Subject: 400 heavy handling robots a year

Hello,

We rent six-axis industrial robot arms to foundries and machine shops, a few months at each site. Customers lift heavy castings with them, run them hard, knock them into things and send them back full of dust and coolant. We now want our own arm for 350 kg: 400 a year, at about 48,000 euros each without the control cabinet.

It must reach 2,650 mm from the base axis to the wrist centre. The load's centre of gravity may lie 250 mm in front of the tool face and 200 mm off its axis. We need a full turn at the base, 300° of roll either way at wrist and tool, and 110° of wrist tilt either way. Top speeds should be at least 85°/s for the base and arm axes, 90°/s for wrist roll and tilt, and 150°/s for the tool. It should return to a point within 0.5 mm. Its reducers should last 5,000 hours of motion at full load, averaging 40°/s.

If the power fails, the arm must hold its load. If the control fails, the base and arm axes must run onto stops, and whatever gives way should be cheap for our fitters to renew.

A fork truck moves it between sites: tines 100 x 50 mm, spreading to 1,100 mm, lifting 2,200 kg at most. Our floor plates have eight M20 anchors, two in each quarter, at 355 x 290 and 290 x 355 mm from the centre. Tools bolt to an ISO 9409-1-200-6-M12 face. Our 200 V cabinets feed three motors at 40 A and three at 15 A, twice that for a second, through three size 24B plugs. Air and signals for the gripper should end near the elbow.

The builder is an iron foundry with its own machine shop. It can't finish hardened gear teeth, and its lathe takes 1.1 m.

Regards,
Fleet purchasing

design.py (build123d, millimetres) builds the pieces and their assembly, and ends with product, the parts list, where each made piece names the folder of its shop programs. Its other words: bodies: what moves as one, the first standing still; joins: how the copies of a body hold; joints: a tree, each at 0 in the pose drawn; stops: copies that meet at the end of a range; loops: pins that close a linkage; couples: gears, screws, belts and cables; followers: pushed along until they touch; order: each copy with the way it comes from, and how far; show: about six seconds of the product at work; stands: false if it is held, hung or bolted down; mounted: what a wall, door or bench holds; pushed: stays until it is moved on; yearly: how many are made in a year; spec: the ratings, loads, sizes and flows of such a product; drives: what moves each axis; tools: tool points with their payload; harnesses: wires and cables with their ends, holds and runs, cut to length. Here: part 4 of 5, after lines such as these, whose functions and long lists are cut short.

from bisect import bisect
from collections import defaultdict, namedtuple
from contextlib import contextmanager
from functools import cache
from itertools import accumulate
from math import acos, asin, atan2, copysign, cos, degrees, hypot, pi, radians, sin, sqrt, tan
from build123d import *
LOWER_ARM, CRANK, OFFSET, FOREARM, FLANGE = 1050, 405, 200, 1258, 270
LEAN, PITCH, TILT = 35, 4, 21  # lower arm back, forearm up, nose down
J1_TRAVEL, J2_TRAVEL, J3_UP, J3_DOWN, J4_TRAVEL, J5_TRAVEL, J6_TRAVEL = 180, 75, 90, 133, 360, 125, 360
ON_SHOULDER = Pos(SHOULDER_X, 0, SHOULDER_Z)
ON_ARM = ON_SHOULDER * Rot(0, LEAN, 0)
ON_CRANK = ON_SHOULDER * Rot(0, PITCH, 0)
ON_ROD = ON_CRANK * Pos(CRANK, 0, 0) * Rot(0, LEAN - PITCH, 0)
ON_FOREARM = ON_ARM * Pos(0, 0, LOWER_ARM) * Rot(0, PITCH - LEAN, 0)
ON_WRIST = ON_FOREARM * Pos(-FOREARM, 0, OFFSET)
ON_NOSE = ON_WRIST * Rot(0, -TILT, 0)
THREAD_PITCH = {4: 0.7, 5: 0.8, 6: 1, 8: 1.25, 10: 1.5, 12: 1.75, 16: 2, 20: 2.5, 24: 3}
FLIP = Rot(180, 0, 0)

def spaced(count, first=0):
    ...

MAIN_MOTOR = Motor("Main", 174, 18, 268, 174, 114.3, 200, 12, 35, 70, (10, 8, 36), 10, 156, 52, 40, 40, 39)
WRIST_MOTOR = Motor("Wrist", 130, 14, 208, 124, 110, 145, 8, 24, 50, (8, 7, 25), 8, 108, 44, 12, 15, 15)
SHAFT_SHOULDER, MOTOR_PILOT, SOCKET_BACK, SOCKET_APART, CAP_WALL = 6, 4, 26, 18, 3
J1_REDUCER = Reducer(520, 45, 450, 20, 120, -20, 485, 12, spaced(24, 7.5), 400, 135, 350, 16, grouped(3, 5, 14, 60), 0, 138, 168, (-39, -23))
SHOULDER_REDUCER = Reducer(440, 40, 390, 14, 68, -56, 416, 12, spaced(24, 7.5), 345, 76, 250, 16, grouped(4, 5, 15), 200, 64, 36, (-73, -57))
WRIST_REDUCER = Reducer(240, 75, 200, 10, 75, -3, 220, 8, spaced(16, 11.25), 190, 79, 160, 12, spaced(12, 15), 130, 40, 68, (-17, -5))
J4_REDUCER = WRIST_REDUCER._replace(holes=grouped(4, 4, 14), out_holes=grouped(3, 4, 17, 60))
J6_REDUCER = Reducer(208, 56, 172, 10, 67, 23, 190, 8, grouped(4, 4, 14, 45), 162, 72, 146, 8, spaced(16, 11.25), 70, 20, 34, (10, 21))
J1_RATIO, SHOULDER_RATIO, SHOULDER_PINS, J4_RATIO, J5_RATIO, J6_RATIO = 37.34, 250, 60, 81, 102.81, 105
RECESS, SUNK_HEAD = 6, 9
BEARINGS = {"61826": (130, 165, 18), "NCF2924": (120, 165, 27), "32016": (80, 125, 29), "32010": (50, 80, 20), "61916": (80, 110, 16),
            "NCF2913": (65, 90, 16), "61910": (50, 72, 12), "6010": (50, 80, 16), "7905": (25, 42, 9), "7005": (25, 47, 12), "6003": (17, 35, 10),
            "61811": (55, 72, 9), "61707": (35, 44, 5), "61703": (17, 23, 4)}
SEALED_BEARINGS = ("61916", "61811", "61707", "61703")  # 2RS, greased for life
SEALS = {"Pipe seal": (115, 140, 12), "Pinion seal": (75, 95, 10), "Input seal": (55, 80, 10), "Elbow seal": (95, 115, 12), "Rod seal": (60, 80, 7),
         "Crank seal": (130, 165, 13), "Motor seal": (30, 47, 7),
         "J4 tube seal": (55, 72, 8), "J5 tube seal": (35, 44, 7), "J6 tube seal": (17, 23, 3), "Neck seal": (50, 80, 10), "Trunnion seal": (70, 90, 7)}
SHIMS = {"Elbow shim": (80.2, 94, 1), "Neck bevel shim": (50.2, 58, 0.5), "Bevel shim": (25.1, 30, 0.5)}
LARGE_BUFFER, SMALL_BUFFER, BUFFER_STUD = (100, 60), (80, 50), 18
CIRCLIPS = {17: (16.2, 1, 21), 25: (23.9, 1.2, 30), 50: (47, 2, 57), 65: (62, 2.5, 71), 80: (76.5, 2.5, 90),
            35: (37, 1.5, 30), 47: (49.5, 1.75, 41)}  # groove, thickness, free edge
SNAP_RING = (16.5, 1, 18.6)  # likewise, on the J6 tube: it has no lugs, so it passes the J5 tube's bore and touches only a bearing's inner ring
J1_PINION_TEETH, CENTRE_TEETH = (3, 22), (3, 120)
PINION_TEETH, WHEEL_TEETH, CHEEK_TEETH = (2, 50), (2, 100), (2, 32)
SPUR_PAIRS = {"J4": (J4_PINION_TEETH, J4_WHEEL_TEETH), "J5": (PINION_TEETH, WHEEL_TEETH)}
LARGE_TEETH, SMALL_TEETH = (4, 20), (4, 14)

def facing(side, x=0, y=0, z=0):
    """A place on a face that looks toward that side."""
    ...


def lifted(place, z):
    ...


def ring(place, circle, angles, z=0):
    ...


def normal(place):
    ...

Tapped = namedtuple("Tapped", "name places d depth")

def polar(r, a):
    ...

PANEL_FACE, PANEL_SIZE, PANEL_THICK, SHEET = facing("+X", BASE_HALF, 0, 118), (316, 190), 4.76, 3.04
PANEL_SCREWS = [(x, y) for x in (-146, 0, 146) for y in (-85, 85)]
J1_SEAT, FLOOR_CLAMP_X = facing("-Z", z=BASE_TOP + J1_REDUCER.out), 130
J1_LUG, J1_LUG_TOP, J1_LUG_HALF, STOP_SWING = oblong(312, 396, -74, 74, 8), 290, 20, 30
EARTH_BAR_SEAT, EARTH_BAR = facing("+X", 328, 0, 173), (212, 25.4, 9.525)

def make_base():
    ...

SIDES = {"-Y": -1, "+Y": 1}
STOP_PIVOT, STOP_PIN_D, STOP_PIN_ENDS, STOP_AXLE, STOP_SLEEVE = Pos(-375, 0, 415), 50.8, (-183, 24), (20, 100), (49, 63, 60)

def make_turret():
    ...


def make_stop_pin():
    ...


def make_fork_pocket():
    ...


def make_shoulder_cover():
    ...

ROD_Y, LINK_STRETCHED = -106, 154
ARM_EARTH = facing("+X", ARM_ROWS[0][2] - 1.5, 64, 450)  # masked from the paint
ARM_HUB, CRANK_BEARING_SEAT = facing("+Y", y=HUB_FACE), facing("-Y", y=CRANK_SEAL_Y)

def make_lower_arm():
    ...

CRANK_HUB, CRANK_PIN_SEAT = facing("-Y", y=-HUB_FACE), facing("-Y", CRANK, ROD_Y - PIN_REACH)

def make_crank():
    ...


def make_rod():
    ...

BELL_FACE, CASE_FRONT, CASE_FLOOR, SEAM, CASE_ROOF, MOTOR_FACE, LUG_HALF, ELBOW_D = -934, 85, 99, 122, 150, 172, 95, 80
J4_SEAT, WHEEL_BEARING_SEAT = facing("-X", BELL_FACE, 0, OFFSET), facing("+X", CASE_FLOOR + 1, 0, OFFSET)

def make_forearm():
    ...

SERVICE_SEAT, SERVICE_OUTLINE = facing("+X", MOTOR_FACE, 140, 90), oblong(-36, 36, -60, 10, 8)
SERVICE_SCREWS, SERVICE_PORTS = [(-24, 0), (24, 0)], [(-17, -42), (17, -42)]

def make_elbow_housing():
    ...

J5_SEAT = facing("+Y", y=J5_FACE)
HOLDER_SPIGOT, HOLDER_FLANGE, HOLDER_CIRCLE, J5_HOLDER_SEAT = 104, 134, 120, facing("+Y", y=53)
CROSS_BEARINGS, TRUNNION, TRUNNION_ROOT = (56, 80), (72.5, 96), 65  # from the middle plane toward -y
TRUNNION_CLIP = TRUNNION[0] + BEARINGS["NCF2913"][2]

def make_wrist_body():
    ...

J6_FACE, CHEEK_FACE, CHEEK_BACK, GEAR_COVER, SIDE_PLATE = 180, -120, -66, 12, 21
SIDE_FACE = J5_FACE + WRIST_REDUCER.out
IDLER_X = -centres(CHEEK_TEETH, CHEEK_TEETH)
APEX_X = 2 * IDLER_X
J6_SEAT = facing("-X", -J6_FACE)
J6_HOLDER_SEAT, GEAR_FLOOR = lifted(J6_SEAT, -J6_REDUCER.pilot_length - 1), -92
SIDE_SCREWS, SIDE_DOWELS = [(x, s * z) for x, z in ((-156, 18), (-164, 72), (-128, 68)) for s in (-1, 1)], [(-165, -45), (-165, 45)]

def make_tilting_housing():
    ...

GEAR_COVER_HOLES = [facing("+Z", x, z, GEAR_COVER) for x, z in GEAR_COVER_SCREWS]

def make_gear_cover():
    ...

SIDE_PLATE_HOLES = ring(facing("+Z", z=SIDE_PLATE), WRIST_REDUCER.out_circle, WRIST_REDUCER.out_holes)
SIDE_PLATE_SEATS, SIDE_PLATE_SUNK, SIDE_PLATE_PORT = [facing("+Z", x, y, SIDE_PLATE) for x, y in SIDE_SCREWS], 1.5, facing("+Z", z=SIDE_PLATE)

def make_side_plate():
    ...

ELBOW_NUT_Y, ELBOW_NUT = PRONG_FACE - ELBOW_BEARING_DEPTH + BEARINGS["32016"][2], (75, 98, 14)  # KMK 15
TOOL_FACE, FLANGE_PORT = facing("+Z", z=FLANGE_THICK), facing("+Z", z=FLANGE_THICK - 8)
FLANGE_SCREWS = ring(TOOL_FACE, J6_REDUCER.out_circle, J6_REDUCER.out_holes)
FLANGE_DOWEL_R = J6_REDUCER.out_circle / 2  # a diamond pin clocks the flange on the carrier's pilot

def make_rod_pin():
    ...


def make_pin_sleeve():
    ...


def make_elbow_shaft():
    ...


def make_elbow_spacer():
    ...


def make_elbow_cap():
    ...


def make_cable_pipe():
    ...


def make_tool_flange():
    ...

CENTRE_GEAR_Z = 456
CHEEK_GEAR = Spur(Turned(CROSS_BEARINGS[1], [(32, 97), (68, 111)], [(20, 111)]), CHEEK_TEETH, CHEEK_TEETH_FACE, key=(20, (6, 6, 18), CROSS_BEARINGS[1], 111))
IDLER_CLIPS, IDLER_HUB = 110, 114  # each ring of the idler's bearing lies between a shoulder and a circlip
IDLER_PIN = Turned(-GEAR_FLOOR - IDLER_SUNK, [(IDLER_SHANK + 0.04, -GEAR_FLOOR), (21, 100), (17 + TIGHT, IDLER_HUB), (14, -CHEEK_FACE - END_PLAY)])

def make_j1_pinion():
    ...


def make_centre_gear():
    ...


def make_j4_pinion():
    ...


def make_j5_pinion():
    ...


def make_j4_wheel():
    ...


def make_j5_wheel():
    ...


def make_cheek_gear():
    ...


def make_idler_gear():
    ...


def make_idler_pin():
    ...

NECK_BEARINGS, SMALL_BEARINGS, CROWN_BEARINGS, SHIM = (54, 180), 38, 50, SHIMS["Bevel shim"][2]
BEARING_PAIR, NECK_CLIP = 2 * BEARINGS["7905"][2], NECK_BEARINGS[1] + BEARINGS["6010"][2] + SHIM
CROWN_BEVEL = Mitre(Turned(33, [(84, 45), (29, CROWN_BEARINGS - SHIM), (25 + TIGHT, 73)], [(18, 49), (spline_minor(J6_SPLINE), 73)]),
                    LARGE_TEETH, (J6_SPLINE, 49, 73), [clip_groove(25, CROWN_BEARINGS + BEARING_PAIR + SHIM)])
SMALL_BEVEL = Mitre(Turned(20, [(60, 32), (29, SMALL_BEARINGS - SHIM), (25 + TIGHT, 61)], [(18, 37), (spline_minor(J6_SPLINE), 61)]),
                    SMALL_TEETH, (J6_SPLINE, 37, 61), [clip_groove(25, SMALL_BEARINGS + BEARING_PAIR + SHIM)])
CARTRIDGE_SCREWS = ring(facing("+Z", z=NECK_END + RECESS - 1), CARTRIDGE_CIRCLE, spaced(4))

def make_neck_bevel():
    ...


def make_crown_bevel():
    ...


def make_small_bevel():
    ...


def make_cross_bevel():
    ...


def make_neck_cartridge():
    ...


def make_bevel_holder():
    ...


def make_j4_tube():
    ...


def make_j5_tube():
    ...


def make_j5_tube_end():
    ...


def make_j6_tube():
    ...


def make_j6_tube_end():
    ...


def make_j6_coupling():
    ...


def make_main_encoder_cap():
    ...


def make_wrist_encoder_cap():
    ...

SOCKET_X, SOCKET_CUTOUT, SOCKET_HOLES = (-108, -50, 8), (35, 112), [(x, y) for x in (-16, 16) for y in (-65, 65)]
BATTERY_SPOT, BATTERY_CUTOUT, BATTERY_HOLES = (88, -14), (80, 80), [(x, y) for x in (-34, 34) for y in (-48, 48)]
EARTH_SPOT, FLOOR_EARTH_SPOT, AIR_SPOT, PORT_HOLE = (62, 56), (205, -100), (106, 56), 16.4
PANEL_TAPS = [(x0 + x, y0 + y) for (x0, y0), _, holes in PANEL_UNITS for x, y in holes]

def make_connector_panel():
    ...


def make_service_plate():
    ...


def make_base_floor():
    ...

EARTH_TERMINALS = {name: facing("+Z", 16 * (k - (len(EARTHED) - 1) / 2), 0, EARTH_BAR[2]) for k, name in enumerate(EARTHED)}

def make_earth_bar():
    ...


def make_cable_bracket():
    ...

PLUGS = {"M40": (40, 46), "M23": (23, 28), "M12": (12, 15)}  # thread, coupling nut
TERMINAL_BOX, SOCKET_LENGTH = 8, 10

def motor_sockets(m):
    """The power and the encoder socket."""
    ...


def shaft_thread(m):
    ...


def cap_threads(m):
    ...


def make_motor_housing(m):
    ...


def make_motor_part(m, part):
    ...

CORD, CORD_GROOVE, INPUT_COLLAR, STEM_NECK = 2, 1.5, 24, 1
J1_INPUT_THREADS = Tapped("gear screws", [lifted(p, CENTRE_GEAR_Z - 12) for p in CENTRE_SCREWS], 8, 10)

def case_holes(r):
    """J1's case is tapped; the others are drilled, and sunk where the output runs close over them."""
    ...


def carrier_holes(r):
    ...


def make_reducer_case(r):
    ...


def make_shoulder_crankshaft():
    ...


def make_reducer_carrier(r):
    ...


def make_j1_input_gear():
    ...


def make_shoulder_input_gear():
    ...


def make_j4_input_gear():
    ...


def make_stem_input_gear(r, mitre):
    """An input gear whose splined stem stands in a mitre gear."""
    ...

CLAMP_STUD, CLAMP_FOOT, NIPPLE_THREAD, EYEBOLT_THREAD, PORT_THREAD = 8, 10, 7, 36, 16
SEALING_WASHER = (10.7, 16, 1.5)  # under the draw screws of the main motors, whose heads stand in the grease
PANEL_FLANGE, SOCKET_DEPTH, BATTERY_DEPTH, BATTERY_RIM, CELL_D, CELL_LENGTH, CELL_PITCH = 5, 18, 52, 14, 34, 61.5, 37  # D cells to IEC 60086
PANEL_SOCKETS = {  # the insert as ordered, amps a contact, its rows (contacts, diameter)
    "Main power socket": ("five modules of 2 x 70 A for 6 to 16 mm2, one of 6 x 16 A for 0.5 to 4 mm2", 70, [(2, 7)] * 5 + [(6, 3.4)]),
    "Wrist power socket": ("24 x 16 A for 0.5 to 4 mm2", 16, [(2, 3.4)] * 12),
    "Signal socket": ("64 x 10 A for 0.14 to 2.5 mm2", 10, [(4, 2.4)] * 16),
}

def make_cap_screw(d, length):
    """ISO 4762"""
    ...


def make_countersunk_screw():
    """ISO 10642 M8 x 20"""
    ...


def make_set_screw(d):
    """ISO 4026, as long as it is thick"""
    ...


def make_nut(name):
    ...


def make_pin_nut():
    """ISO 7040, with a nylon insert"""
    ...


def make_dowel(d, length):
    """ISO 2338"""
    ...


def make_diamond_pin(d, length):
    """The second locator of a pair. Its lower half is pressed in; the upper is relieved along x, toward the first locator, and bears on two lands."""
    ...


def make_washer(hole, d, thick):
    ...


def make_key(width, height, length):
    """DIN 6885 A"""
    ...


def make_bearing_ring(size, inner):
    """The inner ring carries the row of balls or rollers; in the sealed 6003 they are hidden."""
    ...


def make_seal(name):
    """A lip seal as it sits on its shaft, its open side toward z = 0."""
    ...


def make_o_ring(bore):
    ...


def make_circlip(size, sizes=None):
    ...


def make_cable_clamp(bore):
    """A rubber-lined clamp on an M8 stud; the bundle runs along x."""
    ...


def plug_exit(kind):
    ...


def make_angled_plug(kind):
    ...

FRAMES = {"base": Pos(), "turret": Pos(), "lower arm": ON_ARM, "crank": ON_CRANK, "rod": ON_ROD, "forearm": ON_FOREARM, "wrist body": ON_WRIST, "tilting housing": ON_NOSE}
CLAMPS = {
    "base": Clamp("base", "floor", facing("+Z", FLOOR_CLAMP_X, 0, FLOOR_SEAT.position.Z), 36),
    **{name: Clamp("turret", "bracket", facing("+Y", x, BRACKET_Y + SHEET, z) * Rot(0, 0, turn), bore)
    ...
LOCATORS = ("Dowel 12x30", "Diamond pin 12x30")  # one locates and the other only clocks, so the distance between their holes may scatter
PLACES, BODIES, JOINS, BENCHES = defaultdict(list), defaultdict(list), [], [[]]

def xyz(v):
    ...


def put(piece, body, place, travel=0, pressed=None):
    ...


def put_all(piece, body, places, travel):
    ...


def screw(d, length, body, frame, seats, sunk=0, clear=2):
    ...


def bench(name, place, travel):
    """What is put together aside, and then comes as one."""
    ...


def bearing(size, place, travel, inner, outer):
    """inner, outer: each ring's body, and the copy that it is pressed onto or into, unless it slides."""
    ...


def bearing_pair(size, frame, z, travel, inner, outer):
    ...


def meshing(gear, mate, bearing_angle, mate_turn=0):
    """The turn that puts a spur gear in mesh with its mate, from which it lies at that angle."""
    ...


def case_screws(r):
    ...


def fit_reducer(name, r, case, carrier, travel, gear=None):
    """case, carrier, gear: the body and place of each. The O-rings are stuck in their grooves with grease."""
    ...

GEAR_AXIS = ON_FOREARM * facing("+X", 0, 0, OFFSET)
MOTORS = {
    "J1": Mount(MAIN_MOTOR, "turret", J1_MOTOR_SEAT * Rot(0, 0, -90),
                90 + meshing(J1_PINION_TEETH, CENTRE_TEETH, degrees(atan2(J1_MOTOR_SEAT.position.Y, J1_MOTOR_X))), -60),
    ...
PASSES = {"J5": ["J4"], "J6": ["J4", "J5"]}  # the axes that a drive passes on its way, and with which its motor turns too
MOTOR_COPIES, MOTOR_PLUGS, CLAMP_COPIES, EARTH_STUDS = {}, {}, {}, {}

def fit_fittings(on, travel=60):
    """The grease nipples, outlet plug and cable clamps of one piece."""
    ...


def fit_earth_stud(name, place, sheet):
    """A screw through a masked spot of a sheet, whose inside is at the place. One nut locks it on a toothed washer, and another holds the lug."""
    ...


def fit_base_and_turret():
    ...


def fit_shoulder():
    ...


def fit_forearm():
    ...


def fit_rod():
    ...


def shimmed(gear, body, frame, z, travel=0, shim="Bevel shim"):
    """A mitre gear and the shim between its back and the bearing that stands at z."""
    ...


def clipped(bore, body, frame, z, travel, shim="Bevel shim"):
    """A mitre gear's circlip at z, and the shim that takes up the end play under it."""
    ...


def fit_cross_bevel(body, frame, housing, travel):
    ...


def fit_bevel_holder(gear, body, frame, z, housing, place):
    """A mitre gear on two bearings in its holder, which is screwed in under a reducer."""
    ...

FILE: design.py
def fit_wrist():
    wrist, nose = "wrist body", "tilting housing"
    neck, cheek, half_tooth = ON_WRIST * facing("+X"), ON_NOSE * facing("-Y"), 180 / SMALL_TEETH[1]
    crosses = {"rear cross shaft": cheek * Rot(0, 0, half_tooth - TILT), "front cross shaft": cheek * Pos(APEX_X, 0) * Rot(0, 0, half_tooth - TILT)}
    crown_turn, j6_turn = Rot(0, 0, 180 / LARGE_TEETH[1]), Rot(0, 0, TILT)
    bell = ON_FOREARM * J4_SEAT
    with bench(wrist, neck, -320):
        fit_cross_bevel("rear cross shaft", crosses["rear cross shaft"], (wrist, put("Wrist body", wrist, ON_WRIST)), -200)
        with bench("neck cartridge", neck, 240):
            cartridge = (wrist, put("Neck cartridge", wrist, neck))
            with bench("neck bevel", neck, -200):
                bevel = shimmed("Neck bevel", "J5 shaft", neck, NECK_BEARINGS[0], shim="Neck bevel shim")
                bearing("6010", lifted(neck, NECK_BEARINGS[0]), 200, bevel, cartridge)
            bearing("6010", lifted(neck, NECK_BEARINGS[1]), 80, bevel, cartridge)
            clipped(50, "J5 shaft", neck, NECK_CLIP, 70, "Neck bevel shim")
            put("Neck seal", wrist, lifted(neck, NECK_CLIP + 5), 60, cartridge[1])
            with bench("inner bevel", neck, -50):
                bearing_pair("7905", neck, SMALL_BEARINGS, 40, shimmed("Small bevel", "J6 rotor", neck, SMALL_BEARINGS), bevel)
                clipped(25, "J6 rotor", neck, SMALL_BEARINGS + BEARING_PAIR + SHIM, 20)
        screw(6, 16, wrist, neck, CARTRIDGE_SCREWS, 7)
        fit_bevel_holder("Crown bevel", "J5 input", ON_WRIST * facing("+Y") * crown_turn, CROWN_BEARINGS, wrist, ON_WRIST * facing("+Y", y=CROWN_BEARINGS))
        fit_reducer("J4", J4_REDUCER, ("forearm", bell), (wrist, bell), -40, ("J4 shaft", bell))
    for seat in case_screws(J4_REDUCER):  # they come in beside the neck, and pass through the wrist's flange
        put("Screw M8x80", "forearm", bell * seat, [(0, 0, 126), (seat.position.X, seat.position.Y, 0)])
    fit_reducer("J5", WRIST_REDUCER, (wrist, ON_WRIST * J5_SEAT), (nose, ON_NOSE * J5_SEAT), 100, ("J5 input", ON_WRIST * J5_SEAT * crown_turn))
    with bench(nose, cheek, 280):
        housing, apex = (nose, put("Tilting housing", nose, ON_NOSE)), ON_NOSE * facing("-X", APEX_X)
        fit_cross_bevel("front cross shaft", crosses["front cross shaft"], housing, [(0, 0, -60.5), tuple(polar(-110, radians(TILT - half_tooth)))])
        fit_bevel_holder("Small bevel", "J6 input", apex * j6_turn, SMALL_BEARINGS, nose, lifted(apex, SMALL_BEARINGS))
    put("Trunnion seal", nose, lifted(cheek, TRUNNION[0]) * FLIP, -60, housing[1])
    bearing("NCF2913", lifted(cheek, TRUNNION[0]), 60, (wrist, "Wrist body-1"), housing)
    put("Circlip 65", wrist, lifted(cheek, TRUNNION_CLIP), 50)
    side = ON_NOSE * facing("+Y", y=SIDE_FACE)
    for pin, (x, y) in zip(LOCATORS, SIDE_DOWELS):
        put(pin, nose, side * Pos(x, y, -15) * Rot(0, 0, 90), 30, housing[1])
    put("Side plate", nose, side, 40)
    screw(12, 30, nose, side, SIDE_PLATE_HOLES, 11)
    screw(16, 45, nose, side, SIDE_PLATE_SEATS, SIDE_PLATE_SUNK)
    put("Grease nipple", nose, side * SIDE_PLATE_PORT, 20)
    for body, frame in crosses.items():
        end = lifted(frame, CHEEK_GEAR.face[1])
        put("Cheek gear", body, frame, 50)
        put("Cheek gear washer", body, end, 20)
        screw(6, 16, body, end, [Pos(0, 0, 2)])
    idler = cheek * Pos(IDLER_X, 0)
    pin = put("Idler pin", nose, idler, 50, housing[1])
    with bench("idler", idler, 40):
        gear = put("Idler gear", "idler", idler * Rot(0, 0, meshing(CHEEK_TEETH, CHEEK_TEETH, 180, half_tooth - TILT)))
        bearing("6003", lifted(idler, IDLER_PIN.outside[1][1]), 20, (nose, pin), ("idler", gear))
        put("Circlip 35", "idler", lifted(idler, IDLER_CLIPS), 20)
    put("Circlip 17", nose, lifted(idler, IDLER_CLIPS), 20)
    put("Gear cover", nose, lifted(cheek, -CHEEK_FACE), 20)
    screw(6, 16, nose, lifted(cheek, -CHEEK_FACE), GEAR_COVER_HOLES, 7)
    seat = ON_NOSE * J6_SEAT
    fit_reducer("J6", J6_REDUCER, (nose, seat), ("flange", seat), 60, ("J6 input", seat * j6_turn))
    face = lifted(seat, J6_REDUCER.out)
    put("Diamond pin 8x20", "flange", face * Pos(FLANGE_DOWEL_R, 0, -10), 20, "J6 reducer carrier-1")
    put("Tool flange", "flange", face, 30)
    screw(8, 20, "flange", face, FLANGE_SCREWS, SUNK_HEAD)
    put("Grease plug", "flange", face * FLANGE_PORT, 20)


PANEL_OUTSIDE = lifted(PANEL_FACE, PANEL_THICK)
SOCKET_SEATS = {name: PANEL_OUTSIDE * Pos(x, 0) for name, x in zip(PANEL_SOCKETS, SOCKET_X)}
BATTERY_SEAT, EARTH_SEAT = PANEL_OUTSIDE * Pos(*BATTERY_SPOT), PANEL_FACE * Pos(*EARTH_SPOT) * FLIP
AIR_INLET, (AIR_OUTLET, TOOL_OUTLET) = PANEL_OUTSIDE * Pos(*AIR_SPOT), (ON_FOREARM * SERVICE_SEAT * Pos(x, y) * FLIP for x, y in SERVICE_PORTS)


def fit_port(piece, body, place, plate):
    put(piece, body, place, PORT_THREAD + 2)
    put("Port nut", body, lifted(place, -plate) * FLIP, PORT_THREAD)


def fit_electrics():
    for on in ("cover", "forearm", "elbow housing", "wrist body", "tilting housing"):
        fit_fittings(on)
    seat = ON_FOREARM * SERVICE_SEAT
    with bench("service plate", seat, 40):
        put("Service plate", "forearm", seat)
        fit_port("Air union", "forearm", AIR_OUTLET, SHEET)
        fit_port("Tool socket", "forearm", TOOL_OUTLET, SHEET)
    screw(6, 12, "forearm", seat, [Pos(x, y, SHEET) for x, y in SERVICE_SCREWS])
    for axis, mount in MOTORS.items():
        for use, (kind, socket) in zip(("power", "encoder"), motor_sockets(mount.motor)):
            place = mount.place * socket * Rot(0, 0, mount.plug_turn)
            MOTOR_PLUGS[axis, use] = (put(f"{kind} plug", mount.body, place, SOCKET_LENGTH - 1), kind, place * plug_exit(kind))
    # The harness is drawn in now, through the open base; the panel is wired before it shuts that.
    with bench("connector panel", PANEL_FACE, 80):
        put("Connector panel", "base", PANEL_FACE)
        for name, seat in SOCKET_SEATS.items():
            put(name, "base", seat, 40)
        put("Battery box", "base", BATTERY_SEAT, 70)
        screw(4, 10, "base", PANEL_OUTSIDE, [Pos(x, y, PANEL_FLANGE) for x, y in PANEL_TAPS])
        fit_port("Air union", "base", AIR_INLET, PANEL_THICK)
        fit_earth_stud("panel", EARTH_SEAT, PANEL_THICK)
    screw(6, 12, "base", PANEL_OUTSIDE, [Pos(x, y) for x, y in PANEL_SCREWS])
    put_all("Cell", "base", ring(BATTERY_SEAT, CELL_PITCH * sqrt(2), spaced(4, 45), BATTERY_RIM - CELL_LENGTH), 70)
    put("Battery lid", "base", lifted(BATTERY_SEAT, BATTERY_RIM), 20)
    screw(4, 12, "base", BATTERY_SEAT, [Pos(0, 0, BATTERY_RIM + CAP_WALL)])


fit_base_and_turret()
fit_shoulder()
fit_forearm()
fit_rod()
fit_wrist()
fit_electrics()


# ================================================================ Parts list
YELLOW, DARK_GREY, BLACK_STEEL = "#ecbb00 paint", "dark grey paint", "blackened steel"
MADE = [  # material, finish, pieces
    ("ductile iron", DARK_GREY, ["Base"]),
    ("ductile iron", YELLOW, ["Turret", "Shoulder cover", "Lower arm", "Crank", "Rod", "Forearm", "Elbow housing", "Wrist body", "Tilting housing", "Side plate"]),
    ("aluminium 6061-T6", YELLOW, ["Gear cover"]),
    ("aluminium 6061-T6", "#2b2c2e paint", ["Elbow cap"]),
    ("case-hardening steel 16MnCr5", "steel", ["J1 pinion", "Centre gear", "J4 pinion", "J5 pinion", "J4 wheel", "J5 wheel", "Cheek gear", "Idler gear",
                                               "Neck bevel", "Crown bevel", "Small bevel", "Cross bevel"]),
    ("alloy steel 42CrMo4", BLACK_STEEL, ["Rod pin", "Elbow shaft", "Tool flange", "Idler pin", "J6 coupling"]),
    ("alloy steel 42CrMo4", "steel", ["J4 tube", "J5 tube", "J5 tube end", "J6 tube", "J6 tube end"]),
    ("steel C45", BLACK_STEEL, ["Elbow spacer", "Cable pipe", "Neck cartridge", "Bevel holder"]),
    ("steel C45", "zinc steel", ["Pin sleeve"]),
    ("structural steel S355", "zinc steel", ["Stop pin"]),
    ("structural steel S355", YELLOW, ["Fork pocket"]),
    ("brass C360", "tin", ["Earth bar"]),
    ("PBT-GF30", "#d0121c plastic", ["Main encoder cap", "Wrist encoder cap"]),
    ("steel DC01", DARK_GREY, ["Connector panel", "Base floor"]),
    ("steel DC01", YELLOW, ["Cable bracket", "Service plate"]),
]
MOTOR_SHARES = {"housing": 0.25, "front bearing": 0.01, "rear bearing": 0.01, "stator": 0.35, "rotor": 0.24, "brake": 0.12, "encoder": 0.02}  # of its mass
REDUCERS = {  # sizes, as ordered, grams of case, carrier and input gear
    "J1": (J1_REDUCER, f"hollow cycloidal reducer, size 500, ratio {J1_RATIO}, 4900 N m", (56000, 93000, 5000)),
    "Shoulder": (SHOULDER_REDUCER, f"cycloidal reducer, size 900, ratio {SHOULDER_RATIO}, 9000 N m", (38000, 83000, 1900)),
    # The ratings hold for 6000 hours of turning at 15 rpm. For the same life, size 160 carries the wrist's 1960 N m at a mean of 7.6 rpm,
    # and size 100 its 1050 at 12.7: each about 45% of the axis's top speed.
    "J4": (J4_REDUCER, f"hollow cycloidal reducer, size 160, ratio {J4_RATIO}, 1600 N m, 4000 at start and stop", (9500, 12500, 500)),
    "J5": (WRIST_REDUCER, f"cycloidal reducer, size 160, ratio {J5_RATIO}, 1600 N m, 4000 at start and stop", (9500, 12500, 1100)),
    "J6": (J6_REDUCER, f"cycloidal reducer, size 100, ratio {J6_RATIO}, 1000 N m, 2500 at start and stop", (5900, 7100, 400)),
}


def bought(name, material, grams, finish=None, threads=(), **more):
    return {"bought": name, "material": material, "finish": finish or material, "grams": round(grams) or grams, **({"threads": list(threads)} if threads else {}), **more}


def thread(place, d, length, male=False, pitch=None):
    """A thread that runs from the place against its z."""
    return {"male": male, "d": d, "pitch": pitch or THREAD_PITCH[d], "from": xyz(place.position), "to": xyz(lifted(place, -length).position)}


def threads_of(features):
    return [thread(place, f.d, f.depth) for f in features if isinstance(f, Tapped) for place in f.places]


def motor_pieces(m, watts, brake):
    name = f"AC servo motor 200 V {watts} W, {m.torque} N m and {m.amps} A at stall, top speed 4000 rpm, with 90 V holding brake {brake} N m and absolute encoder"
    name += ", nose bored for a shaft seal" * (m is WRIST_MOTOR)
    threads = {"rotor": threads_of([shaft_thread(m)]),
               "housing": threads_of([cap_threads(m)]) + [thread(lifted(p, SOCKET_LENGTH), PLUGS[kind][0], SOCKET_LENGTH, True, 1) for kind, p in motor_sockets(m)]}
    finishes = {"housing": "black paint", "stator": "copper", "encoder": "black plastic"}
    return {f"{m.name} motor {part}": bought(name, "steel", 1000 * m.kg * share, finishes.get(part), threads.get(part)) for part, share in MOTOR_SHARES.items()}


def reducer_pieces(axis, r, name, grams):
    return {f"{axis} reducer case": bought(name, "steel", grams[0], BLACK_STEEL, threads_of(case_holes(r))),
            f"{axis} reducer carrier": bought(name, "steel", grams[1], BLACK_STEEL, threads_of(carrier_holes(r))),
            f"{axis} input gear": bought(name, "steel", grams[2], threads=threads_of([J1_INPUT_THREADS] * (r is J1_REDUCER)))}

def bearing_pieces(size, bore, d, width):
    kind = {"3": "taper roller bearing", "6": "ball bearing", "7": "angular contact ball bearing", "N": "full-complement cylindrical roller bearing"}[size[0]]
    suffix = "-2RS" * (size in SEALED_BEARINGS) + " C3" * (kind == "ball bearing") + " A5 DB (25 degrees, paired back to back)" * size.startswith("7")
    entry = {"bought": f"BEARING {size}"} if size == "6003" else bought(f"{kind} {size}{suffix}, {bore} x {d} x {width}", "steel", (d * d - bore * bore) * width / 440)
    return {f"Bearing {size} {side} ring": entry for side in ("inner", "outer")}


PIECES = {
    **{name: {"folder": name.lower().replace(" ", "_"), "material": material, "finish": finish} for material, finish, names in MADE for name in names},
    **motor_pieces(MAIN_MOTOR, 5500, 60),
    **motor_pieces(WRIST_MOTOR, 2700, 18),
    **{piece: entry for axis, unit in REDUCERS.items() for piece, entry in reducer_pieces(axis, *unit).items()},
    **{piece: entry for size, sizes in BEARINGS.items() for piece, entry in bearing_pieces(size, *sizes).items()},
    **{name: bought(f"radial shaft seal {shaft} x {d} x {width}", "rubber FKM", d * width / 25, "black rubber") for name, (shaft, d, width) in SEALS.items()},
    **{name: {"bought": f"ORING {name.split()[1]}x{CORD}"} for name in PLACES if name.startswith("O-ring")},
    **{name: {"bought": f"ISO4762 {name.split()[1]}", "finish": BLACK_STEEL} for name in PLACES if name.startswith("Screw")},
    **{f"Circlip {d}": bought(f"circlip DIN {472 if groove > d else 471} {d} x {thick}", "spring steel", abs(groove ** 2 - free ** 2) * thick / 170, BLACK_STEEL, flexible=True)
       for d, (groove, thick, free) in CIRCLIPS.items()},
    **{f"{name} key": bought(f"parallel key DIN 6885 A {w} x {h} x {length}", "steel", w * h * length / 135)
       for name, (w, h, length) in (("Main motor", MAIN_MOTOR.key), ("Wrist motor", WRIST_MOTOR.key), ("Cheek gear", CHEEK_GEAR.key[1]))},
    **{f"Cable clamp {c.bore}": bought(f"rubber-lined cable clamp {c.bore} mm with M8 stud", "steel", 2 * c.bore, BLACK_STEEL, [thread(Pos(), 8, CLAMP_STUD, True)])
       for c in CLAMPS.values()},
    **{f"{kind} plug": bought(f"angled {kind} plug, IP67", "zinc", d * d / 6, "black plastic", [thread(Pos(0, 0, SOCKET_LENGTH), size, SOCKET_LENGTH - 2, pitch=1)])
       for kind, (size, d) in PLUGS.items()},
    "Shoulder crankshaft": bought(REDUCERS["Shoulder"][1], "steel", 3700),
    "Pin screw": {"bought": "ISO10642 M8x20", "finish": BLACK_STEEL},
    "Set screw": {"bought": "ISO4026 M6x6"},
    "Pin nut": {"bought": "ISO7040 M20"},
    "Clamp nut": {"bought": "ISO4035 M8"},
    "Earth nut": {"bought": "ISO4032 M6"},
    "Port nut": {"bought": "ISO4035 M16x1.5"},
    "Dowel 12x30": {"bought": "ISO2338 12x30"},
    **{f"Diamond pin {d}x{length}": bought(f"hardened diamond locating pin {d} x {length}, shank u6, head f7", "steel", d * d * length / 185) for d, length in ((12, 30), (8, 20))},
    "Elbow locknut": bought("bearing lock nut KMK 15 with locking insert, M75 x 2", "steel", 330, threads=[thread(FLIP, ELBOW_NUT[0], ELBOW_NUT[2], pitch=2)]),
    **dict.fromkeys(("Pinion washer", "Keeper washer"), bought("washer ISO 7094, 9 x 28 x 3", "steel", 13)),
    "Sealing washer": bought("bonded sealing washer for M10, steel with an FKM lip, {} x {} x {}".format(*SEALING_WASHER), "steel", 1, "zinc steel"),
    "Cheek gear washer": bought("wide washer 6.4 x 25 x 2", "steel", 7),
    **{name: bought(f"precision shim ring {bore:.0f} x {d} x {thick}", "steel", max(1, (d * d - bore * bore) * thick / 162)) for name, (bore, d, thick) in SHIMS.items()},
    **{name: bought(f"polyurethane stop buffer {d} x {length} with M12 stud", "polyurethane rubber", d * d * length / 700, "black rubber", [thread(Pos(), 12, BUFFER_STUD, True)])
       for name, (d, length) in (("Large buffer", LARGE_BUFFER), ("Small buffer", SMALL_BUFFER))},
    "Stop axle": bought("hardened pull dowel ISO 8735 {} m6 x {}".format(*STOP_AXLE), "steel", 235),
    "Stop sleeve": bought("polyurethane tube 95 Shore A, {} x {} x {}, stretched on".format(*STOP_SLEEVE), "polyurethane rubber", 80, "black rubber"),
    "Toothed washer": bought("serrated lock washer DIN 6798 A 6.4", "spring steel", 0.4, "zinc steel"),
    "Snap ring 17": bought("snap ring without lugs for a 17 shaft, {0} x {2} x {1}".format(*SNAP_RING), "spring steel", 0.4, BLACK_STEEL, flexible=True),
    "Tube plug": bought("rubber sealing plug for an 8 mm bore, 12 long", "rubber FKM", 1, "black rubber"),
    "Eyebolt": bought("eyebolt DIN 580 M24", "steel", 870, YELLOW, [thread(Pos(), 24, EYEBOLT_THREAD, True)]),
    "Grease nipple": bought("grease nipple DIN 71412 A M10", "steel", 8, "zinc steel", [thread(Pos(), 10, NIPPLE_THREAD, True)]),
    "Grease plug": bought("hexagon socket screw plug, M10 taper thread", "steel", 3, "zinc steel", [thread(Pos(), 10, NIPPLE_THREAD, True)]),
    **{name: bought(f"heavy-duty bulkhead socket 24B, 250 V, {insert}", "aluminium", 380, "grey paint") for name, (insert, _, _) in PANEL_SOCKETS.items()},
    **{name: bought(kind, "brass", 30, "zinc steel", [thread(Pos(), 16, PORT_THREAD, True, 1.5)])
       for name, kind in (("Air union", "push-in bulkhead union for 8 mm hose, 10 bar"), ("Tool socket", "M12 panel socket, 12 poles, 30 V 1.5 A, IP67"))},
    "Battery box": bought("panel battery holder for 4 D cells, 6 V, with 0.5 A resettable fuse", "ABS", 150, "black plastic", [thread(Pos(0, 0, BATTERY_RIM), 4, 12)]),
    "Battery lid": bought("battery holder lid with contacts", "ABS", 25, "black plastic"),
    "Cell": bought("alkaline D cell LR20 1.5 V", "steel", 140),
}


# ================================================================ Joints and gear trains
def hinge(name, on, moves, place, travel=None):
    return {"name": name, "type": "hinge", "on": on, "moves": moves, "at": xyz(place.position), "axis": xyz(normal(place)), **({"range": list(travel)} if travel else {})}


def spindle(body, on, place):
    return hinge(body, on, body, place)


def geared(follows, drive, ratio, *between, **more):
    return {"follows": follows, "drive": drive, "ratio": ratio, "between": list(between), **more}


def rotor_joints(axis):
    # A rotor has one hinge, and its turn is the sum of its own axis's share and one for each axis that its drive passes.
    bodies = [MOTORS[axis].body, *(f"{axis} rotor with {other}" for other in PASSES.get(axis, ())), f"{axis} rotor"]
    return [spindle(body, on, MOTORS[axis].place) for on, body in zip(bodies, bodies[1:])]


CRANKSHAFTS = [body for body in BODIES if "crankshaft" in body]
JOINTS = [
    hinge("J1", "base", "turret", J1_SEAT * FLIP, (-J1_TRAVEL, J1_TRAVEL)),
    hinge("J1 stop", "turret", "stop pin", STOP_PIVOT * facing("+X"), (-STOP_SWING, STOP_SWING)),
    hinge("J2", "turret", "lower arm", ON_ARM * ARM_HUB * FLIP, (LEAN - J2_TRAVEL, LEAN + J2_TRAVEL)),
    hinge("J3", "turret", "crank", ON_CRANK * CRANK_HUB * FLIP, (-J3_DOWN - PITCH, J3_UP - PITCH)),
    hinge("elbow", "lower arm", "forearm", ON_FOREARM * facing("+Y")),
    hinge("crank pin", "crank", "rod", ON_ROD * facing("+Y", y=ROD_Y)),
    hinge("J4", "forearm", "wrist body", ON_FOREARM * J4_SEAT * FLIP, (-J4_TRAVEL, J4_TRAVEL)),
    hinge("J5", "wrist body", "tilting housing", ON_WRIST * J5_SEAT, (TILT - J5_TRAVEL, TILT + J5_TRAVEL)),
    hinge("J6", "tilting housing", "flange", ON_NOSE * J6_SEAT, (-J6_TRAVEL, J6_TRAVEL)),
    spindle("centre gear", "turret", Pos(0, 0, CENTRE_GEAR_Z)),
    *(joint for axis in MOTORS for joint in rotor_joints(axis)),
    *(spindle(body, "turret", place) for body, place in zip(CRANKSHAFTS, PLACES["Shoulder crankshaft"])),
    spindle("J4 shaft", "forearm", lifted(GEAR_AXIS, CASE_FRONT)),
    spindle("J5 shaft", "wrist body", ON_WRIST * facing("+X", NECK_BEARINGS[1])),
    spindle("J5 input", "wrist body", ON_WRIST * J5_HOLDER_SEAT),
    spindle("rear cross shaft", "tilting housing", ON_NOSE * facing("-Y", y=CHEEK_BACK)),
    spindle("idler", "tilting housing", ON_NOSE * facing("-Y", IDLER_X, GEAR_FLOOR)),
    spindle("front cross shaft", "tilting housing", ON_NOSE * facing("-Y", APEX_X, CHEEK_BACK)),
    spindle("J6 input", "tilting housing", ON_NOSE * J6_SEAT),
]
SPUR_RATIOS = {axis: -wheel[1] / pinion[1] for axis, (pinion, wheel) in SPUR_PAIRS.items()}
COUPLES = [
    geared("centre gear", "J1", -J1_RATIO, "J1 input gear-1", "J1 reducer carrier-1", unit=True),
    geared("J1 rotor", "centre gear", -CENTRE_TEETH[1] / J1_PINION_TEETH[1], "J1 pinion-1", "Centre gear-1"),
    *(couple for k, axis, shafts in ((1, "J2", CRANKSHAFTS[:3]), (2, "J3", CRANKSHAFTS[3:])) for couple in (
        *(geared(shaft, axis, -SHOULDER_PINS, *BODIES[shaft], f"Shoulder reducer case-{k}", unit=True) for shaft in shafts),
        geared(f"{axis} rotor", shafts[0], -SHOULDER_RATIO / SHOULDER_PINS, f"Shoulder input gear-{k}", *BODIES[shafts[0]], unit=True))),
    geared("J4 shaft", "J4", J4_RATIO, "J4 input gear-1", "J4 reducer carrier-1", unit=True),
    geared("J4 rotor", "J4 shaft", SPUR_RATIOS["J4"], "J4 pinion-1", "J4 wheel-1"),
    geared("J5 input", "J5", J5_RATIO, "J5 input gear-1", "J5 reducer carrier-1", unit=True),
    geared("J5 shaft", "J5 input", -1, "Neck bevel-1", "Crown bevel-1"),
    geared("J5 rotor", "J5 shaft", SPUR_RATIOS["J5"], "J5 pinion-1", "J5 wheel-1"),
    geared("J5 rotor with J4", "J4", SPUR_RATIOS["J5"], "J5 pinion-1", "J5 wheel-1"),
    geared("J6 input", "J6", J6_RATIO, "J6 input gear-1", "J6 reducer carrier-1", unit=True),
    geared("front cross shaft", "J6 input", -1, "Cross bevel-2", "Small bevel-2"),
    geared("idler", "front cross shaft", -1, "Idler gear-1", "Cheek gear-2"),
    geared("rear cross shaft", "idler", -1, "Cheek gear-1", "Idler gear-1"),
    geared("J6 rotor", "rear cross shaft", -1, "Small bevel-1", "Cross bevel-1"),
    *(geared(f"J6 rotor with {other}", other, 1, "Small bevel-1", "Cross bevel-1") for other in PASSES["J6"]),
]
# Rated and peak N m and the top speed in degrees a second at each joint. J2 and J3: 40 N m x 250 x 0.9, and twice that at the amplifier's limit.
# At full reach, with the payload as far out as the wrist allows, the rod takes the forearm's 7870 N m to J3, and J2 carries 8540.
# A motor gives its stall torque without end at low speed, and for the seconds of a move up to 3000 rpm; above that its field is weakened.
# Its watts are the mean over a cycle, and the controller slows a move that would ask more.
RATINGS = {"J1": (4900, 12000, 100), "J2": (9000, 18000, 95), "J3": (9000, 18000, 95), "J4": (1960, 3900, 105), "J5": (1960, 3900, 105), "J6": (1050, 2100, 170)}
TOOL_POINT = xyz((ON_NOSE * Pos(-FLANGE, 0)).position)

# ================================================================ Wiring
# The breaker, the fuses, the amplifiers, the brake outputs and the two-channel stop circuit are in the controller's cabinet. A stop button
# or the gate of the robot's fence cuts the 200 V and the 90 V, and the brakes close by their springs.
#   200 V three-phase, one amplifier channel a motor: main power socket, 40 A rms to each of J1 to J3 (16 mm2); wrist power socket,
#     15 A to each of J4 to J6 (4 mm2); twice that for the second of a start or stop
#   90 V DC, one brake output a motor: the motor's power socket, 0.5 A (0.5 mm2)
#   5 V DC and a serial pair for each encoder: signal socket, 0.3 A, screened cable
#   6 V DC from four D cells in the base: keeps the six encoders' counts, two cores of each encoder cable
#   24 V DC, fused at 1 A, with five inputs and five outputs for the tool: signal socket to the tool socket at the elbow, screened cable
#   Air at 6 bar for the tool: a hose from the panel to the elbow
#   Protective earth: one wire from each power socket's frame to the earth bar on the base, and from there one to each motor, the lower arm,
#     the panel and the floor, as thick as the phases beside it. Turret and elbow housing are earthed through their motors' bare flanges
# The motors are fed by single fine-stranded fluoropolymer wires in a sleeve: they bear the bundle's heat and J1's twist, which thick cables do not.
PHASES, BRAKE_WIRES = [("U", "brown"), ("V", "black"), ("W", "grey")], [("brake+", "red"), ("brake-", "blue")]
ENCODER_CORES = [("+5V", "red", 0.3), ("0V", "black", 0.3), ("data+", "white", 0.02), ("data-", "green", 0.02), ("+6V", "orange", 0.01), ("battery 0V", "blue", 0.01)]
TOOL_CORES = [("+24V", "brown", 1), ("0V", "blue", 1), *((f"in {k}", colour, 0.02) for k, colour in enumerate(("white", "green", "pink", "yellow", "black"), 1)),
              *((f"out {k}", colour, 0.2) for k, colour in enumerate(("grey", "red", "violet", "orange", "turquoise"), 1))]
# The last clamp before each end, and the free length from there.
BRANCHES = {"J1 power": ("pipe", 160), "J1 encoder": ("pipe", 175), "J2 power": ("cover +Y", 210), "J2 encoder": ("cover +Y", 280),
            "J3 power": ("cover -Y", 235), "J3 encoder": ("cover -Y", 260), "J4 power": ("tail", 280), "J4 encoder": ("tail", 255),
            "J5 power": ("tail", 235), "J5 encoder": ("tail", 270), "J6 power": ("tail", 120), "J6 encoder": ("tail", 135), "tool": ("tail", 245), "air out": ("tail", 200),
            "main power": ("base", 335), "wrist power": ("base", 320), "signal": ("base", 320), "air in": ("base", 355),
            "arm earth": ("arm", 100), **{f"{name} bar": ("earths", 145 if name in ("J1", "J2", "arm") else 135) for name in (*MOTORS, "arm")}}


def lead_end(on, by, place, **more):
    return {"on": on, "by": by, "at": xyz(place.position), "out": xyz(normal(place)), **more}


def lug_end(on, place, turn):
    """A ring lug on the place, whose wire leaves at that angle from its x."""
    return lead_end(on, "ring M6", place * Rot(0, 0, turn) * Rot(0, 90, 0), row=xyz(normal(place)))


def bar_end(name):
    return lug_end("Earth bar-1", EARTH_BAR_SEAT * EARTH_TERMINALS[name], -90)


def earth_wire(a, b, mm2):
    return ["PE", a, b, f"{mm2} mm2 PTFE flex green-yellow"]


def earth_lead(name, end, mm2, *way):
    """A lead from the earth bar that stays in the base."""
    return {"name": f"{name.capitalize()} earth lead", "after": HARNESS["after"], "ends": {"bar": bar_end(name), name: end},
            "runs": [["bar", *way, name]], "wires": [earth_wire("bar.1", f"{name}.1", mm2)]}


def frame_end(socket):
    """The earth screw at the lower end of a socket's frame."""
    return lead_end(f"{socket}-1", "ferrule", SOCKET_SEATS[socket] * facing("-Z", 0, -48, -SOCKET_DEPTH))


def by_way_of(frame, *points):
    return [xyz((frame * Pos(p)).position) for p in points]


def sleeved(*via, cover="sleeve"):
    return {"via": list(via), "cover": cover}


def motor_wires(k, axis):
    """k: the motor's turn among the three on its socket."""
    m = MOTORS[axis].motor
    socket, size = ("main power", 16) if m is MAIN_MOTOR else ("wrist power", 4)
    wires = [*((net, 3 * k + pin, pin, size, colour, m.amps) for pin, (net, colour) in enumerate(PHASES, 1)),
             *((net, 2 * k + 6 + pin, pin, 0.5, colour, 0.5) for pin, (net, colour) in enumerate(BRAKE_WIRES, 5))]
    return [*([f"{axis} {net}", f"{socket}.{contact}", f"{axis} power.{pin}", f"{mm2} mm2 PTFE flex {colour}", amps] for net, contact, pin, mm2, colour, amps in wires),
            earth_wire(f"{axis} bar.1", f"{axis} power.4", size)]


def signal_cable(k, unit, to, size, d, cores):
    return {"kind": f"{len(cores)}x{size} screened robot cable", "d": d, "from": "signal", "to": to,
            "cores": [[f"{unit} {net}", str(len(ENCODER_CORES) * k + pin), str(pin), colour, amps] for pin, (net, colour, amps) in enumerate(cores, 1)]}


HARNESS = {
    "name": "Arm harness",
    "after": MOTOR_PLUGS["J6", "encoder"][0],
    "ends": {
        **{name.removesuffix(" socket").lower(): lead_end("Connector panel-1", f"heavy-duty {64 if 'Signal' in name else 24}", lifted(seat, -SOCKET_DEPTH) * FLIP,
                                             drawn=f"{name}-1", amps=PANEL_SOCKETS[name][1], keyed="unlike inserts") for name, seat in SOCKET_SEATS.items()},
        "battery": lead_end("Battery box-1", "Micro-Fit 2x6", lifted(BATTERY_SEAT, -BATTERY_DEPTH) * FLIP, row=[0, 0, 1]),
        **{f"{name} bar": bar_end(name) for name in (*MOTORS, "arm")},
        "arm earth": lug_end("Lower arm-1", ON_ARM * ARM_EARTH, -150),
        **{f"{axis} {use}": lead_end(MOTOR_COPIES[axis]["housing"], f"{kind} {8 if use == 'encoder' else 6}", place, drawn=plug, keyed="branch length and label")
           for (axis, use), (plug, kind, place) in MOTOR_PLUGS.items()},
        "tool": lead_end("Service plate-1", "M12 12", lifted(TOOL_OUTLET, -PORT_THREAD) * FLIP, drawn="Tool socket-1"),
        **{name: lead_end(f"Air union-{k}", "fitting", lifted(place, -PORT_THREAD) * FLIP) for k, name, place in ((1, "air out", AIR_OUTLET), (2, "air in", AIR_INLET))},
    },
    "holds": {**{name: {"by": CLAMP_COPIES[name], "at": xyz(lifted(FRAMES[c.body] * c.place, CLAMP_FOOT + c.bore / 2).position),
                        "along": xyz(Plane(FRAMES[c.body] * c.place).x_dir)} for name, c in CLAMPS.items()},
              "earths": {"at": [255, -10, 72], "along": [2, 0, 1]}},  # where the earth wires fan out to their bar
    "runs": [
        sleeved("base", 135, "earths"),
        sleeved("battery", 195, [290, 48, 110], "signal"),
        # From the base's floor to the bracket the bundle stands free on J1's axis, and all of that length takes the twist.
        sleeved("base", 765, [35, 0, 72], [0, 0, 170], [0, 0, 500], "pipe", 95, "fork"),
        *(sleeved("fork", 390, [-125, s * 10 + 5, 700], [-115, s * 15 + 15, 610], [-72, s * 35 + 10, 555], f"deck {side}",
                  520, [-70, s * 230, 555], [-98, s * 320, 615], [-130, s * 390, 615], [-200, s * 400, 675], f"cover {side}") for side, s in SIDES.items()),
        sleeved("fork", 840, *by_way_of(ON_SHOULDER, (130, 20, -165), (10, 25, -75), (45, 20, 20), (170, 5, 130)), "arm", cover="grey sleeve"),
        # The slack for the elbow lies inside the lower arm.
        sleeved("arm", 930, *by_way_of(ON_ARM, (65, 0, 465), (10, 10, 520), (-85, 55, 565), (-135, 25, 640), (-115, -50, 710), (-55, -40, 795), (-10, 0, 880), (50, 0, 945)),
                "heel", 142, "tail"),
        *(sleeved(*branch, end) if "power" in end or end == "signal" else [*branch, end] for end, branch in BRANCHES.items()),
    ],
    "wires": [earth_wire("arm bar.1", "arm earth.1", 4),
              *(wire for k, axis in enumerate(MOTORS) for wire in motor_wires(k % 3, axis)),
              *([f"{axis} {net}", f"battery.{2 * k + pin}", f"signal.{len(ENCODER_CORES) * k + 4 + pin}", f"AWG24 {colour}", amps]
                for k, axis in enumerate(MOTORS) for pin, (net, colour, amps) in enumerate(ENCODER_CORES[4:], 1))],
    "cables": [*(signal_cable(k, axis, f"{axis} encoder", 0.25, 6.1, ENCODER_CORES) for k, axis in enumerate(MOTORS)),
               signal_cable(len(MOTORS), "tool", "tool", 0.14, 6.3, TOOL_CORES), {"kind": "PU hose 8x5", "d": 8, "from": "air in", "to": "air out"}],
}
EARTH_LEADS = [earth_lead("main power", frame_end("Main power socket"), 16, 170),
               earth_lead("wrist power", frame_end("Wrist power socket"), 4, 170),
               earth_lead("panel", lug_end(*EARTH_STUDS["panel"], 150), 16, 150),
               earth_lead("floor", lug_end(*EARTH_STUDS["floor"], -50), 16, 270)]


def copies(name, piece):
    return [place * piece for place in PLACES[name]]


if __name__ == "__main__":
    assembly = Compound(children=[
        *copies("Base", make_base()),  # Base
        *copies("Turret", make_turret()),  # Turret
        *copies("Shoulder cover", make_shoulder_cover()),  # Shoulder cover
        *copies("Lower arm", make_lower_arm()),  # Lower arm
        *copies("Crank", make_crank()),  # Crank
        *copies("Rod", make_rod()),  # Rod
        *copies("Forearm", make_forearm()),  # Forearm
        *copies("Elbow housing", make_elbow_housing()),  # Elbow housing
        *copies("Wrist body", make_wrist_body()),  # Wrist body
        *copies("Tilting housing", make_tilting_housing()),  # Tilting housing
        *copies("Side plate", make_side_plate()),  # Side plate
        *copies("Gear cover", make_gear_cover()),  # Gear cover
        *copies("Elbow cap", make_elbow_cap()),  # Elbow cap
        *copies("J1 pinion", make_j1_pinion()),  # J1 pinion
        *copies("Centre gear", make_centre_gear()),  # Centre gear
        *copies("J4 pinion", make_j4_pinion()),  # J4 pinion
        *copies("J5 pinion", make_j5_pinion()),  # J5 pinion
        *copies("J4 wheel", make_j4_wheel()),  # J4 wheel
        *copies("J5 wheel", make_j5_wheel()),  # J5 wheel
        *copies("Cheek gear", make_cheek_gear()),  # Cheek gear
        *copies("Idler gear", make_idler_gear()),  # Idler gear
        *copies("Neck bevel", make_neck_bevel()),  # Neck bevel
        *copies("Crown bevel", make_crown_bevel()),  # Crown bevel
        *copies("Small bevel", make_small_bevel()),  # Small bevel
        *copies("Cross bevel", make_cross_bevel()),  # Cross bevel
        *copies("Rod pin", make_rod_pin()),  # Rod pin
        *copies("Elbow shaft", make_elbow_shaft()),  # Elbow shaft
        *copies("Tool flange", make_tool_flange()),  # Tool flange
        *copies("Idler pin", make_idler_pin()),  # Idler pin
        *copies("J6 coupling", make_j6_coupling()),  # J6 coupling
        *copies("J4 tube", make_j4_tube()),  # J4 tube
        *copies("J5 tube", make_j5_tube()),  # J5 tube
        *copies("J5 tube end", make_j5_tube_end()),  # J5 tube end
        *copies("J6 tube", make_j6_tube()),  # J6 tube
        *copies("J6 tube end", make_j6_tube_end()),  # J6 tube end
        *copies("Elbow spacer", make_elbow_spacer()),  # Elbow spacer
        *copies("Cable pipe", make_cable_pipe()),  # Cable pipe
        *copies("Neck cartridge", make_neck_cartridge()),  # Neck cartridge
        *copies("Bevel holder", make_bevel_holder()),  # Bevel holder
        *copies("Pin sleeve", make_pin_sleeve()),  # Pin sleeve
        *copies("Stop pin", make_stop_pin()),  # Stop pin
        *copies("Fork pocket", make_fork_pocket()),  # Fork pocket
        *copies("Main encoder cap", make_main_encoder_cap()),  # Main encoder cap
        *copies("Wrist encoder cap", make_wrist_encoder_cap()),  # Wrist encoder cap
        *copies("Connector panel", make_connector_panel()),  # Connector panel
        *copies("Base floor", make_base_floor()),  # Base floor
        *copies("Cable bracket", make_cable_bracket()),  # Cable bracket
        *copies("Service plate", make_service_plate()),  # Service plate
        *copies("Earth bar", make_earth_bar()),  # Earth bar
        *copies("Main motor housing", make_motor_housing(MAIN_MOTOR)),  # Main motor housing
        *copies("Main motor front bearing", make_motor_part(MAIN_MOTOR, "front bearing")),  # Main motor front bearing
        *copies("Main motor rear bearing", make_motor_part(MAIN_MOTOR, "rear bearing")),  # Main motor rear bearing
        *copies("Main motor stator", make_motor_part(MAIN_MOTOR, "stator")),  # Main motor stator
        *copies("Main motor rotor", make_motor_part(MAIN_MOTOR, "rotor")),  # Main motor rotor
        *copies("Main motor brake", make_motor_part(MAIN_MOTOR, "brake")),  # Main motor brake
        *copies("Main motor encoder", make_motor_part(MAIN_MOTOR, "encoder")),  # Main motor encoder
        *copies("Wrist motor housing", make_motor_housing(WRIST_MOTOR)),  # Wrist motor housing
        *copies("Wrist motor front bearing", make_motor_part(WRIST_MOTOR, "front bearing")),  # Wrist motor front bearing
        *copies("Wrist motor rear bearing", make_motor_part(WRIST_MOTOR, "rear bearing")),  # Wrist motor rear bearing
        *copies("Wrist motor stator", make_motor_part(WRIST_MOTOR, "stator")),  # Wrist motor stator
        *copies("Wrist motor rotor", make_motor_part(WRIST_MOTOR, "rotor")),  # Wrist motor rotor
        *copies("Wrist motor brake", make_motor_part(WRIST_MOTOR, "brake")),  # Wrist motor brake
        *copies("Wrist motor encoder", make_motor_part(WRIST_MOTOR, "encoder")),  # Wrist motor encoder
        *copies("J1 reducer case", make_reducer_case(J1_REDUCER)),  # J1 reducer case
        *copies("J1 reducer carrier", make_reducer_carrier(J1_REDUCER)),  # J1 reducer carrier
        *copies("J1 input gear", make_j1_input_gear()),  # J1 input gear
        *copies("Shoulder reducer case", make_reducer_case(SHOULDER_REDUCER)),  # Shoulder reducer case
        *copies("Shoulder reducer carrier", make_reducer_carrier(SHOULDER_REDUCER)),  # Shoulder reducer carrier
        *copies("Shoulder input gear", make_shoulder_input_gear()),  # Shoulder input gear
        *copies("J4 reducer case", make_reducer_case(J4_REDUCER)),  # J4 reducer case
        *copies("J4 reducer carrier", make_reducer_carrier(J4_REDUCER)),  # J4 reducer carrier
        *copies("J4 input gear", make_j4_input_gear()),  # J4 input gear
        *copies("J5 reducer case", make_reducer_case(WRIST_REDUCER)),  # J5 reducer case
        *copies("J5 reducer carrier", make_reducer_carrier(WRIST_REDUCER)),  # J5 reducer carrier
        *copies("J5 input gear", make_stem_input_gear(WRIST_REDUCER, CROWN_BEVEL)),  # J5 input gear
        *copies("J6 reducer case", make_reducer_case(J6_REDUCER)),  # J6 reducer case
        *copies("J6 reducer carrier", make_reducer_carrier(J6_REDUCER)),  # J6 reducer carrier
        *copies("J6 input gear", make_stem_input_gear(J6_REDUCER, SMALL_BEVEL)),  # J6 input gear
        *copies("Bearing 61826 inner ring", make_bearing_ring("61826", inner=True)),  # Bearing 61826 inner ring
        *copies("Bearing 61826 outer ring", make_bearing_ring("61826", inner=False)),  # Bearing 61826 outer ring
        *copies("Bearing NCF2924 inner ring", make_bearing_ring("NCF2924", inner=True)),  # Bearing NCF2924 inner ring
        *copies("Bearing NCF2924 outer ring", make_bearing_ring("NCF2924", inner=False)),  # Bearing NCF2924 outer ring
        *copies("Bearing 32016 inner ring", make_bearing_ring("32016", inner=True)),  # Bearing 32016 inner ring
        *copies("Bearing 32016 outer ring", make_bearing_ring("32016", inner=False)),  # Bearing 32016 outer ring
        *copies("Bearing 32010 inner ring", make_bearing_ring("32010", inner=True)),  # Bearing 32010 inner ring
        *copies("Bearing 32010 outer ring", make_bearing_ring("32010", inner=False)),  # Bearing 32010 outer ring
        *copies("Bearing 61916 inner ring", make_bearing_ring("61916", inner=True)),  # Bearing 61916 inner ring
        *copies("Bearing 61916 outer ring", make_bearing_ring("61916", inner=False)),  # Bearing 61916 outer ring
        *copies("Bearing NCF2913 inner ring", make_bearing_ring("NCF2913", inner=True)),  # Bearing NCF2913 inner ring
        *copies("Bearing NCF2913 outer ring", make_bearing_ring("NCF2913", inner=False)),  # Bearing NCF2913 outer ring
        *copies("Bearing 61910 inner ring", make_bearing_ring("61910", inner=True)),  # Bearing 61910 inner ring
        *copies("Bearing 61910 outer ring", make_bearing_ring("61910", inner=False)),  # Bearing 61910 outer ring
        *copies("Bearing 6010 inner ring", make_bearing_ring("6010", inner=True)),  # Bearing 6010 inner ring
        *copies("Bearing 6010 outer ring", make_bearing_ring("6010", inner=False)),  # Bearing 6010 outer ring
        *copies("Bearing 7905 inner ring", make_bearing_ring("7905", inner=True)),  # Bearing 7905 inner ring
        *copies("Bearing 7905 outer ring", make_bearing_ring("7905", inner=False)),  # Bearing 7905 outer ring
        *copies("Bearing 7005 inner ring", make_bearing_ring("7005", inner=True)),  # Bearing 7005 inner ring
        *copies("Bearing 7005 outer ring", make_bearing_ring("7005", inner=False)),  # Bearing 7005 outer ring
        *copies("Bearing 6003 inner ring", make_bearing_ring("6003", inner=True)),  # Bearing 6003 inner ring
        *copies("Bearing 6003 outer ring", make_bearing_ring("6003", inner=False)),  # Bearing 6003 outer ring
        *copies("Bearing 61811 inner ring", make_bearing_ring("61811", inner=True)),  # Bearing 61811 inner ring
        *copies("Bearing 61811 outer ring", make_bearing_ring("61811", inner=False)),  # Bearing 61811 outer ring
        *copies("Bearing 61707 inner ring", make_bearing_ring("61707", inner=True)),  # Bearing 61707 inner ring
        *copies("Bearing 61707 outer ring", make_bearing_ring("61707", inner=False)),  # Bearing 61707 outer ring
        *copies("Bearing 61703 inner ring", make_bearing_ring("61703", inner=True)),  # Bearing 61703 inner ring
        *copies("Bearing 61703 outer ring", make_bearing_ring("61703", inner=False)),  # Bearing 61703 outer ring
        *copies("Pipe seal", make_seal("Pipe seal")),  # Pipe seal
        *copies("Input seal", make_seal("Input seal")),  # Input seal
        *copies("Elbow seal", make_seal("Elbow seal")),  # Elbow seal
        *copies("Rod seal", make_seal("Rod seal")),  # Rod seal
        *copies("Crank seal", make_seal("Crank seal")),  # Crank seal
        *copies("Motor seal", make_seal("Motor seal")),  # Motor seal
        *copies("Pinion seal", make_seal("Pinion seal")),  # Pinion seal
        *copies("J4 tube seal", make_seal("J4 tube seal")),  # J4 tube seal
        *copies("J5 tube seal", make_seal("J5 tube seal")),  # J5 tube seal
        *copies("J6 tube seal", make_seal("J6 tube seal")),  # J6 tube seal
        *copies("Neck seal", make_seal("Neck seal")),  # Neck seal
        *copies("Trunnion seal", make_seal("Trunnion seal")),  # Trunnion seal
        *copies("Elbow shim", make_washer(*SHIMS["Elbow shim"])),  # Elbow shim
        *copies("Neck bevel shim", make_washer(*SHIMS["Neck bevel shim"])),  # Neck bevel shim
        *copies("Bevel shim", make_washer(*SHIMS["Bevel shim"])),  # Bevel shim
        *copies("O-ring 112", make_o_ring(112)),  # O-ring 112
        *copies("O-ring 130", make_o_ring(130)),  # O-ring 130
        *copies("O-ring 136", make_o_ring(136)),  # O-ring 136
        *copies("O-ring 175", make_o_ring(175)),  # O-ring 175
        *copies("O-ring 178", make_o_ring(178)),  # O-ring 178
        *copies("O-ring 203", make_o_ring(203)),  # O-ring 203
        *copies("O-ring 218", make_o_ring(218)),  # O-ring 218
        *copies("O-ring 318", make_o_ring(318)),  # O-ring 318
        *copies("O-ring 376", make_o_ring(376)),  # O-ring 376
        *copies("O-ring 393", make_o_ring(393)),  # O-ring 393
        *copies("O-ring 453", make_o_ring(453)),  # O-ring 453
        *copies("Screw M4x10", make_cap_screw(4, 10)),  # Screw M4x10
        *copies("Screw M4x12", make_cap_screw(4, 12)),  # Screw M4x12
        *copies("Screw M6x10", make_cap_screw(6, 10)),  # Screw M6x10
        *copies("Screw M6x12", make_cap_screw(6, 12)),  # Screw M6x12
        *copies("Screw M6x16", make_cap_screw(6, 16)),  # Screw M6x16
        *copies("Screw M6x20", make_cap_screw(6, 20)),  # Screw M6x20
        *copies("Screw M6x25", make_cap_screw(6, 25)),  # Screw M6x25
        *copies("Screw M8x12", make_cap_screw(8, 12)),  # Screw M8x12
        *copies("Screw M8x20", make_cap_screw(8, 20)),  # Screw M8x20
        *copies("Screw M8x25", make_cap_screw(8, 25)),  # Screw M8x25

        *copies("Screw M8x60", make_cap_screw(8, 60)),  # Screw M8x60
        *copies("Screw M8x80", make_cap_screw(8, 80)),  # Screw M8x80
        *copies("Screw M10x70", make_cap_screw(10, 70)),  # Screw M10x70
        *copies("Screw M10x150", make_cap_screw(10, 150)),  # Screw M10x150
        *copies("Screw M12x30", make_cap_screw(12, 30)),  # Screw M12x30
        *copies("Screw M12x35", make_cap_screw(12, 35)),  # Screw M12x35
        *copies("Screw M12x60", make_cap_screw(12, 60)),  # Screw M12x60
        *copies("Screw M12x70", make_cap_screw(12, 70)),  # Screw M12x70
        *copies("Screw M12x80", make_cap_screw(12, 80)),  # Screw M12x80
        *copies("Screw M16x30", make_cap_screw(16, 30)),  # Screw M16x30
        *copies("Screw M16x45", make_cap_screw(16, 45)),  # Screw M16x45
        *copies("Screw M16x60", make_cap_screw(16, 60)),  # Screw M16x60
        *copies("Screw M16x90", make_cap_screw(16, 90)),  # Screw M16x90
        *copies("Screw M16x160", make_cap_screw(16, 160)),  # Screw M16x160
        *copies("Circlip 17", make_circlip(17)),  # Circlip 17
        *copies("Circlip 25", make_circlip(25)),  # Circlip 25
        *copies("Circlip 50", make_circlip(50)),  # Circlip 50
        *copies("Circlip 65", make_circlip(65)),  # Circlip 65
        *copies("Circlip 80", make_circlip(80)),  # Circlip 80
        *copies("Circlip 35", make_circlip(35)),  # Circlip 35
        *copies("Circlip 47", make_circlip(47)),  # Circlip 47
        *copies("Main motor key", make_key(*MAIN_MOTOR.key)),  # Main motor key
        *copies("Wrist motor key", make_key(*WRIST_MOTOR.key)),  # Wrist motor key
        *copies("Cheek gear key", make_key(*CHEEK_GEAR.key[1])),  # Cheek gear key
        *copies("Cable clamp 36", make_cable_clamp(36)),  # Cable clamp 36
        *copies("Cable clamp 32", make_cable_clamp(32)),  # Cable clamp 32
        *copies("Cable clamp 16", make_cable_clamp(16)),  # Cable clamp 16
        *copies("Cable clamp 23", make_cable_clamp(23)),  # Cable clamp 23
        *copies("M40 plug", make_angled_plug("M40")),  # M40 plug
        *copies("M23 plug", make_angled_plug("M23")),  # M23 plug
        *copies("M12 plug", make_angled_plug("M12")),  # M12 plug
        *copies("Shoulder crankshaft", make_shoulder_crankshaft()),  # Shoulder crankshaft
        *copies("Pin screw", make_countersunk_screw()),  # Pin screw
        *copies("Set screw", make_set_screw(6)),  # Set screw
        *copies("Pin nut", make_pin_nut()),  # Pin nut
        *copies("Clamp nut", make_nut("ISO4035 M8")),  # Clamp nut
        *copies("Earth nut", make_nut("ISO4032 M6")),  # Earth nut
        *copies("Port nut", make_nut("ISO4035 M16x1.5")),  # Port nut
        *copies("Dowel 12x30", make_dowel(12, 30)),  # Dowel 12x30
        *copies("Diamond pin 12x30", make_diamond_pin(12, 30)),  # Diamond pin 12x30
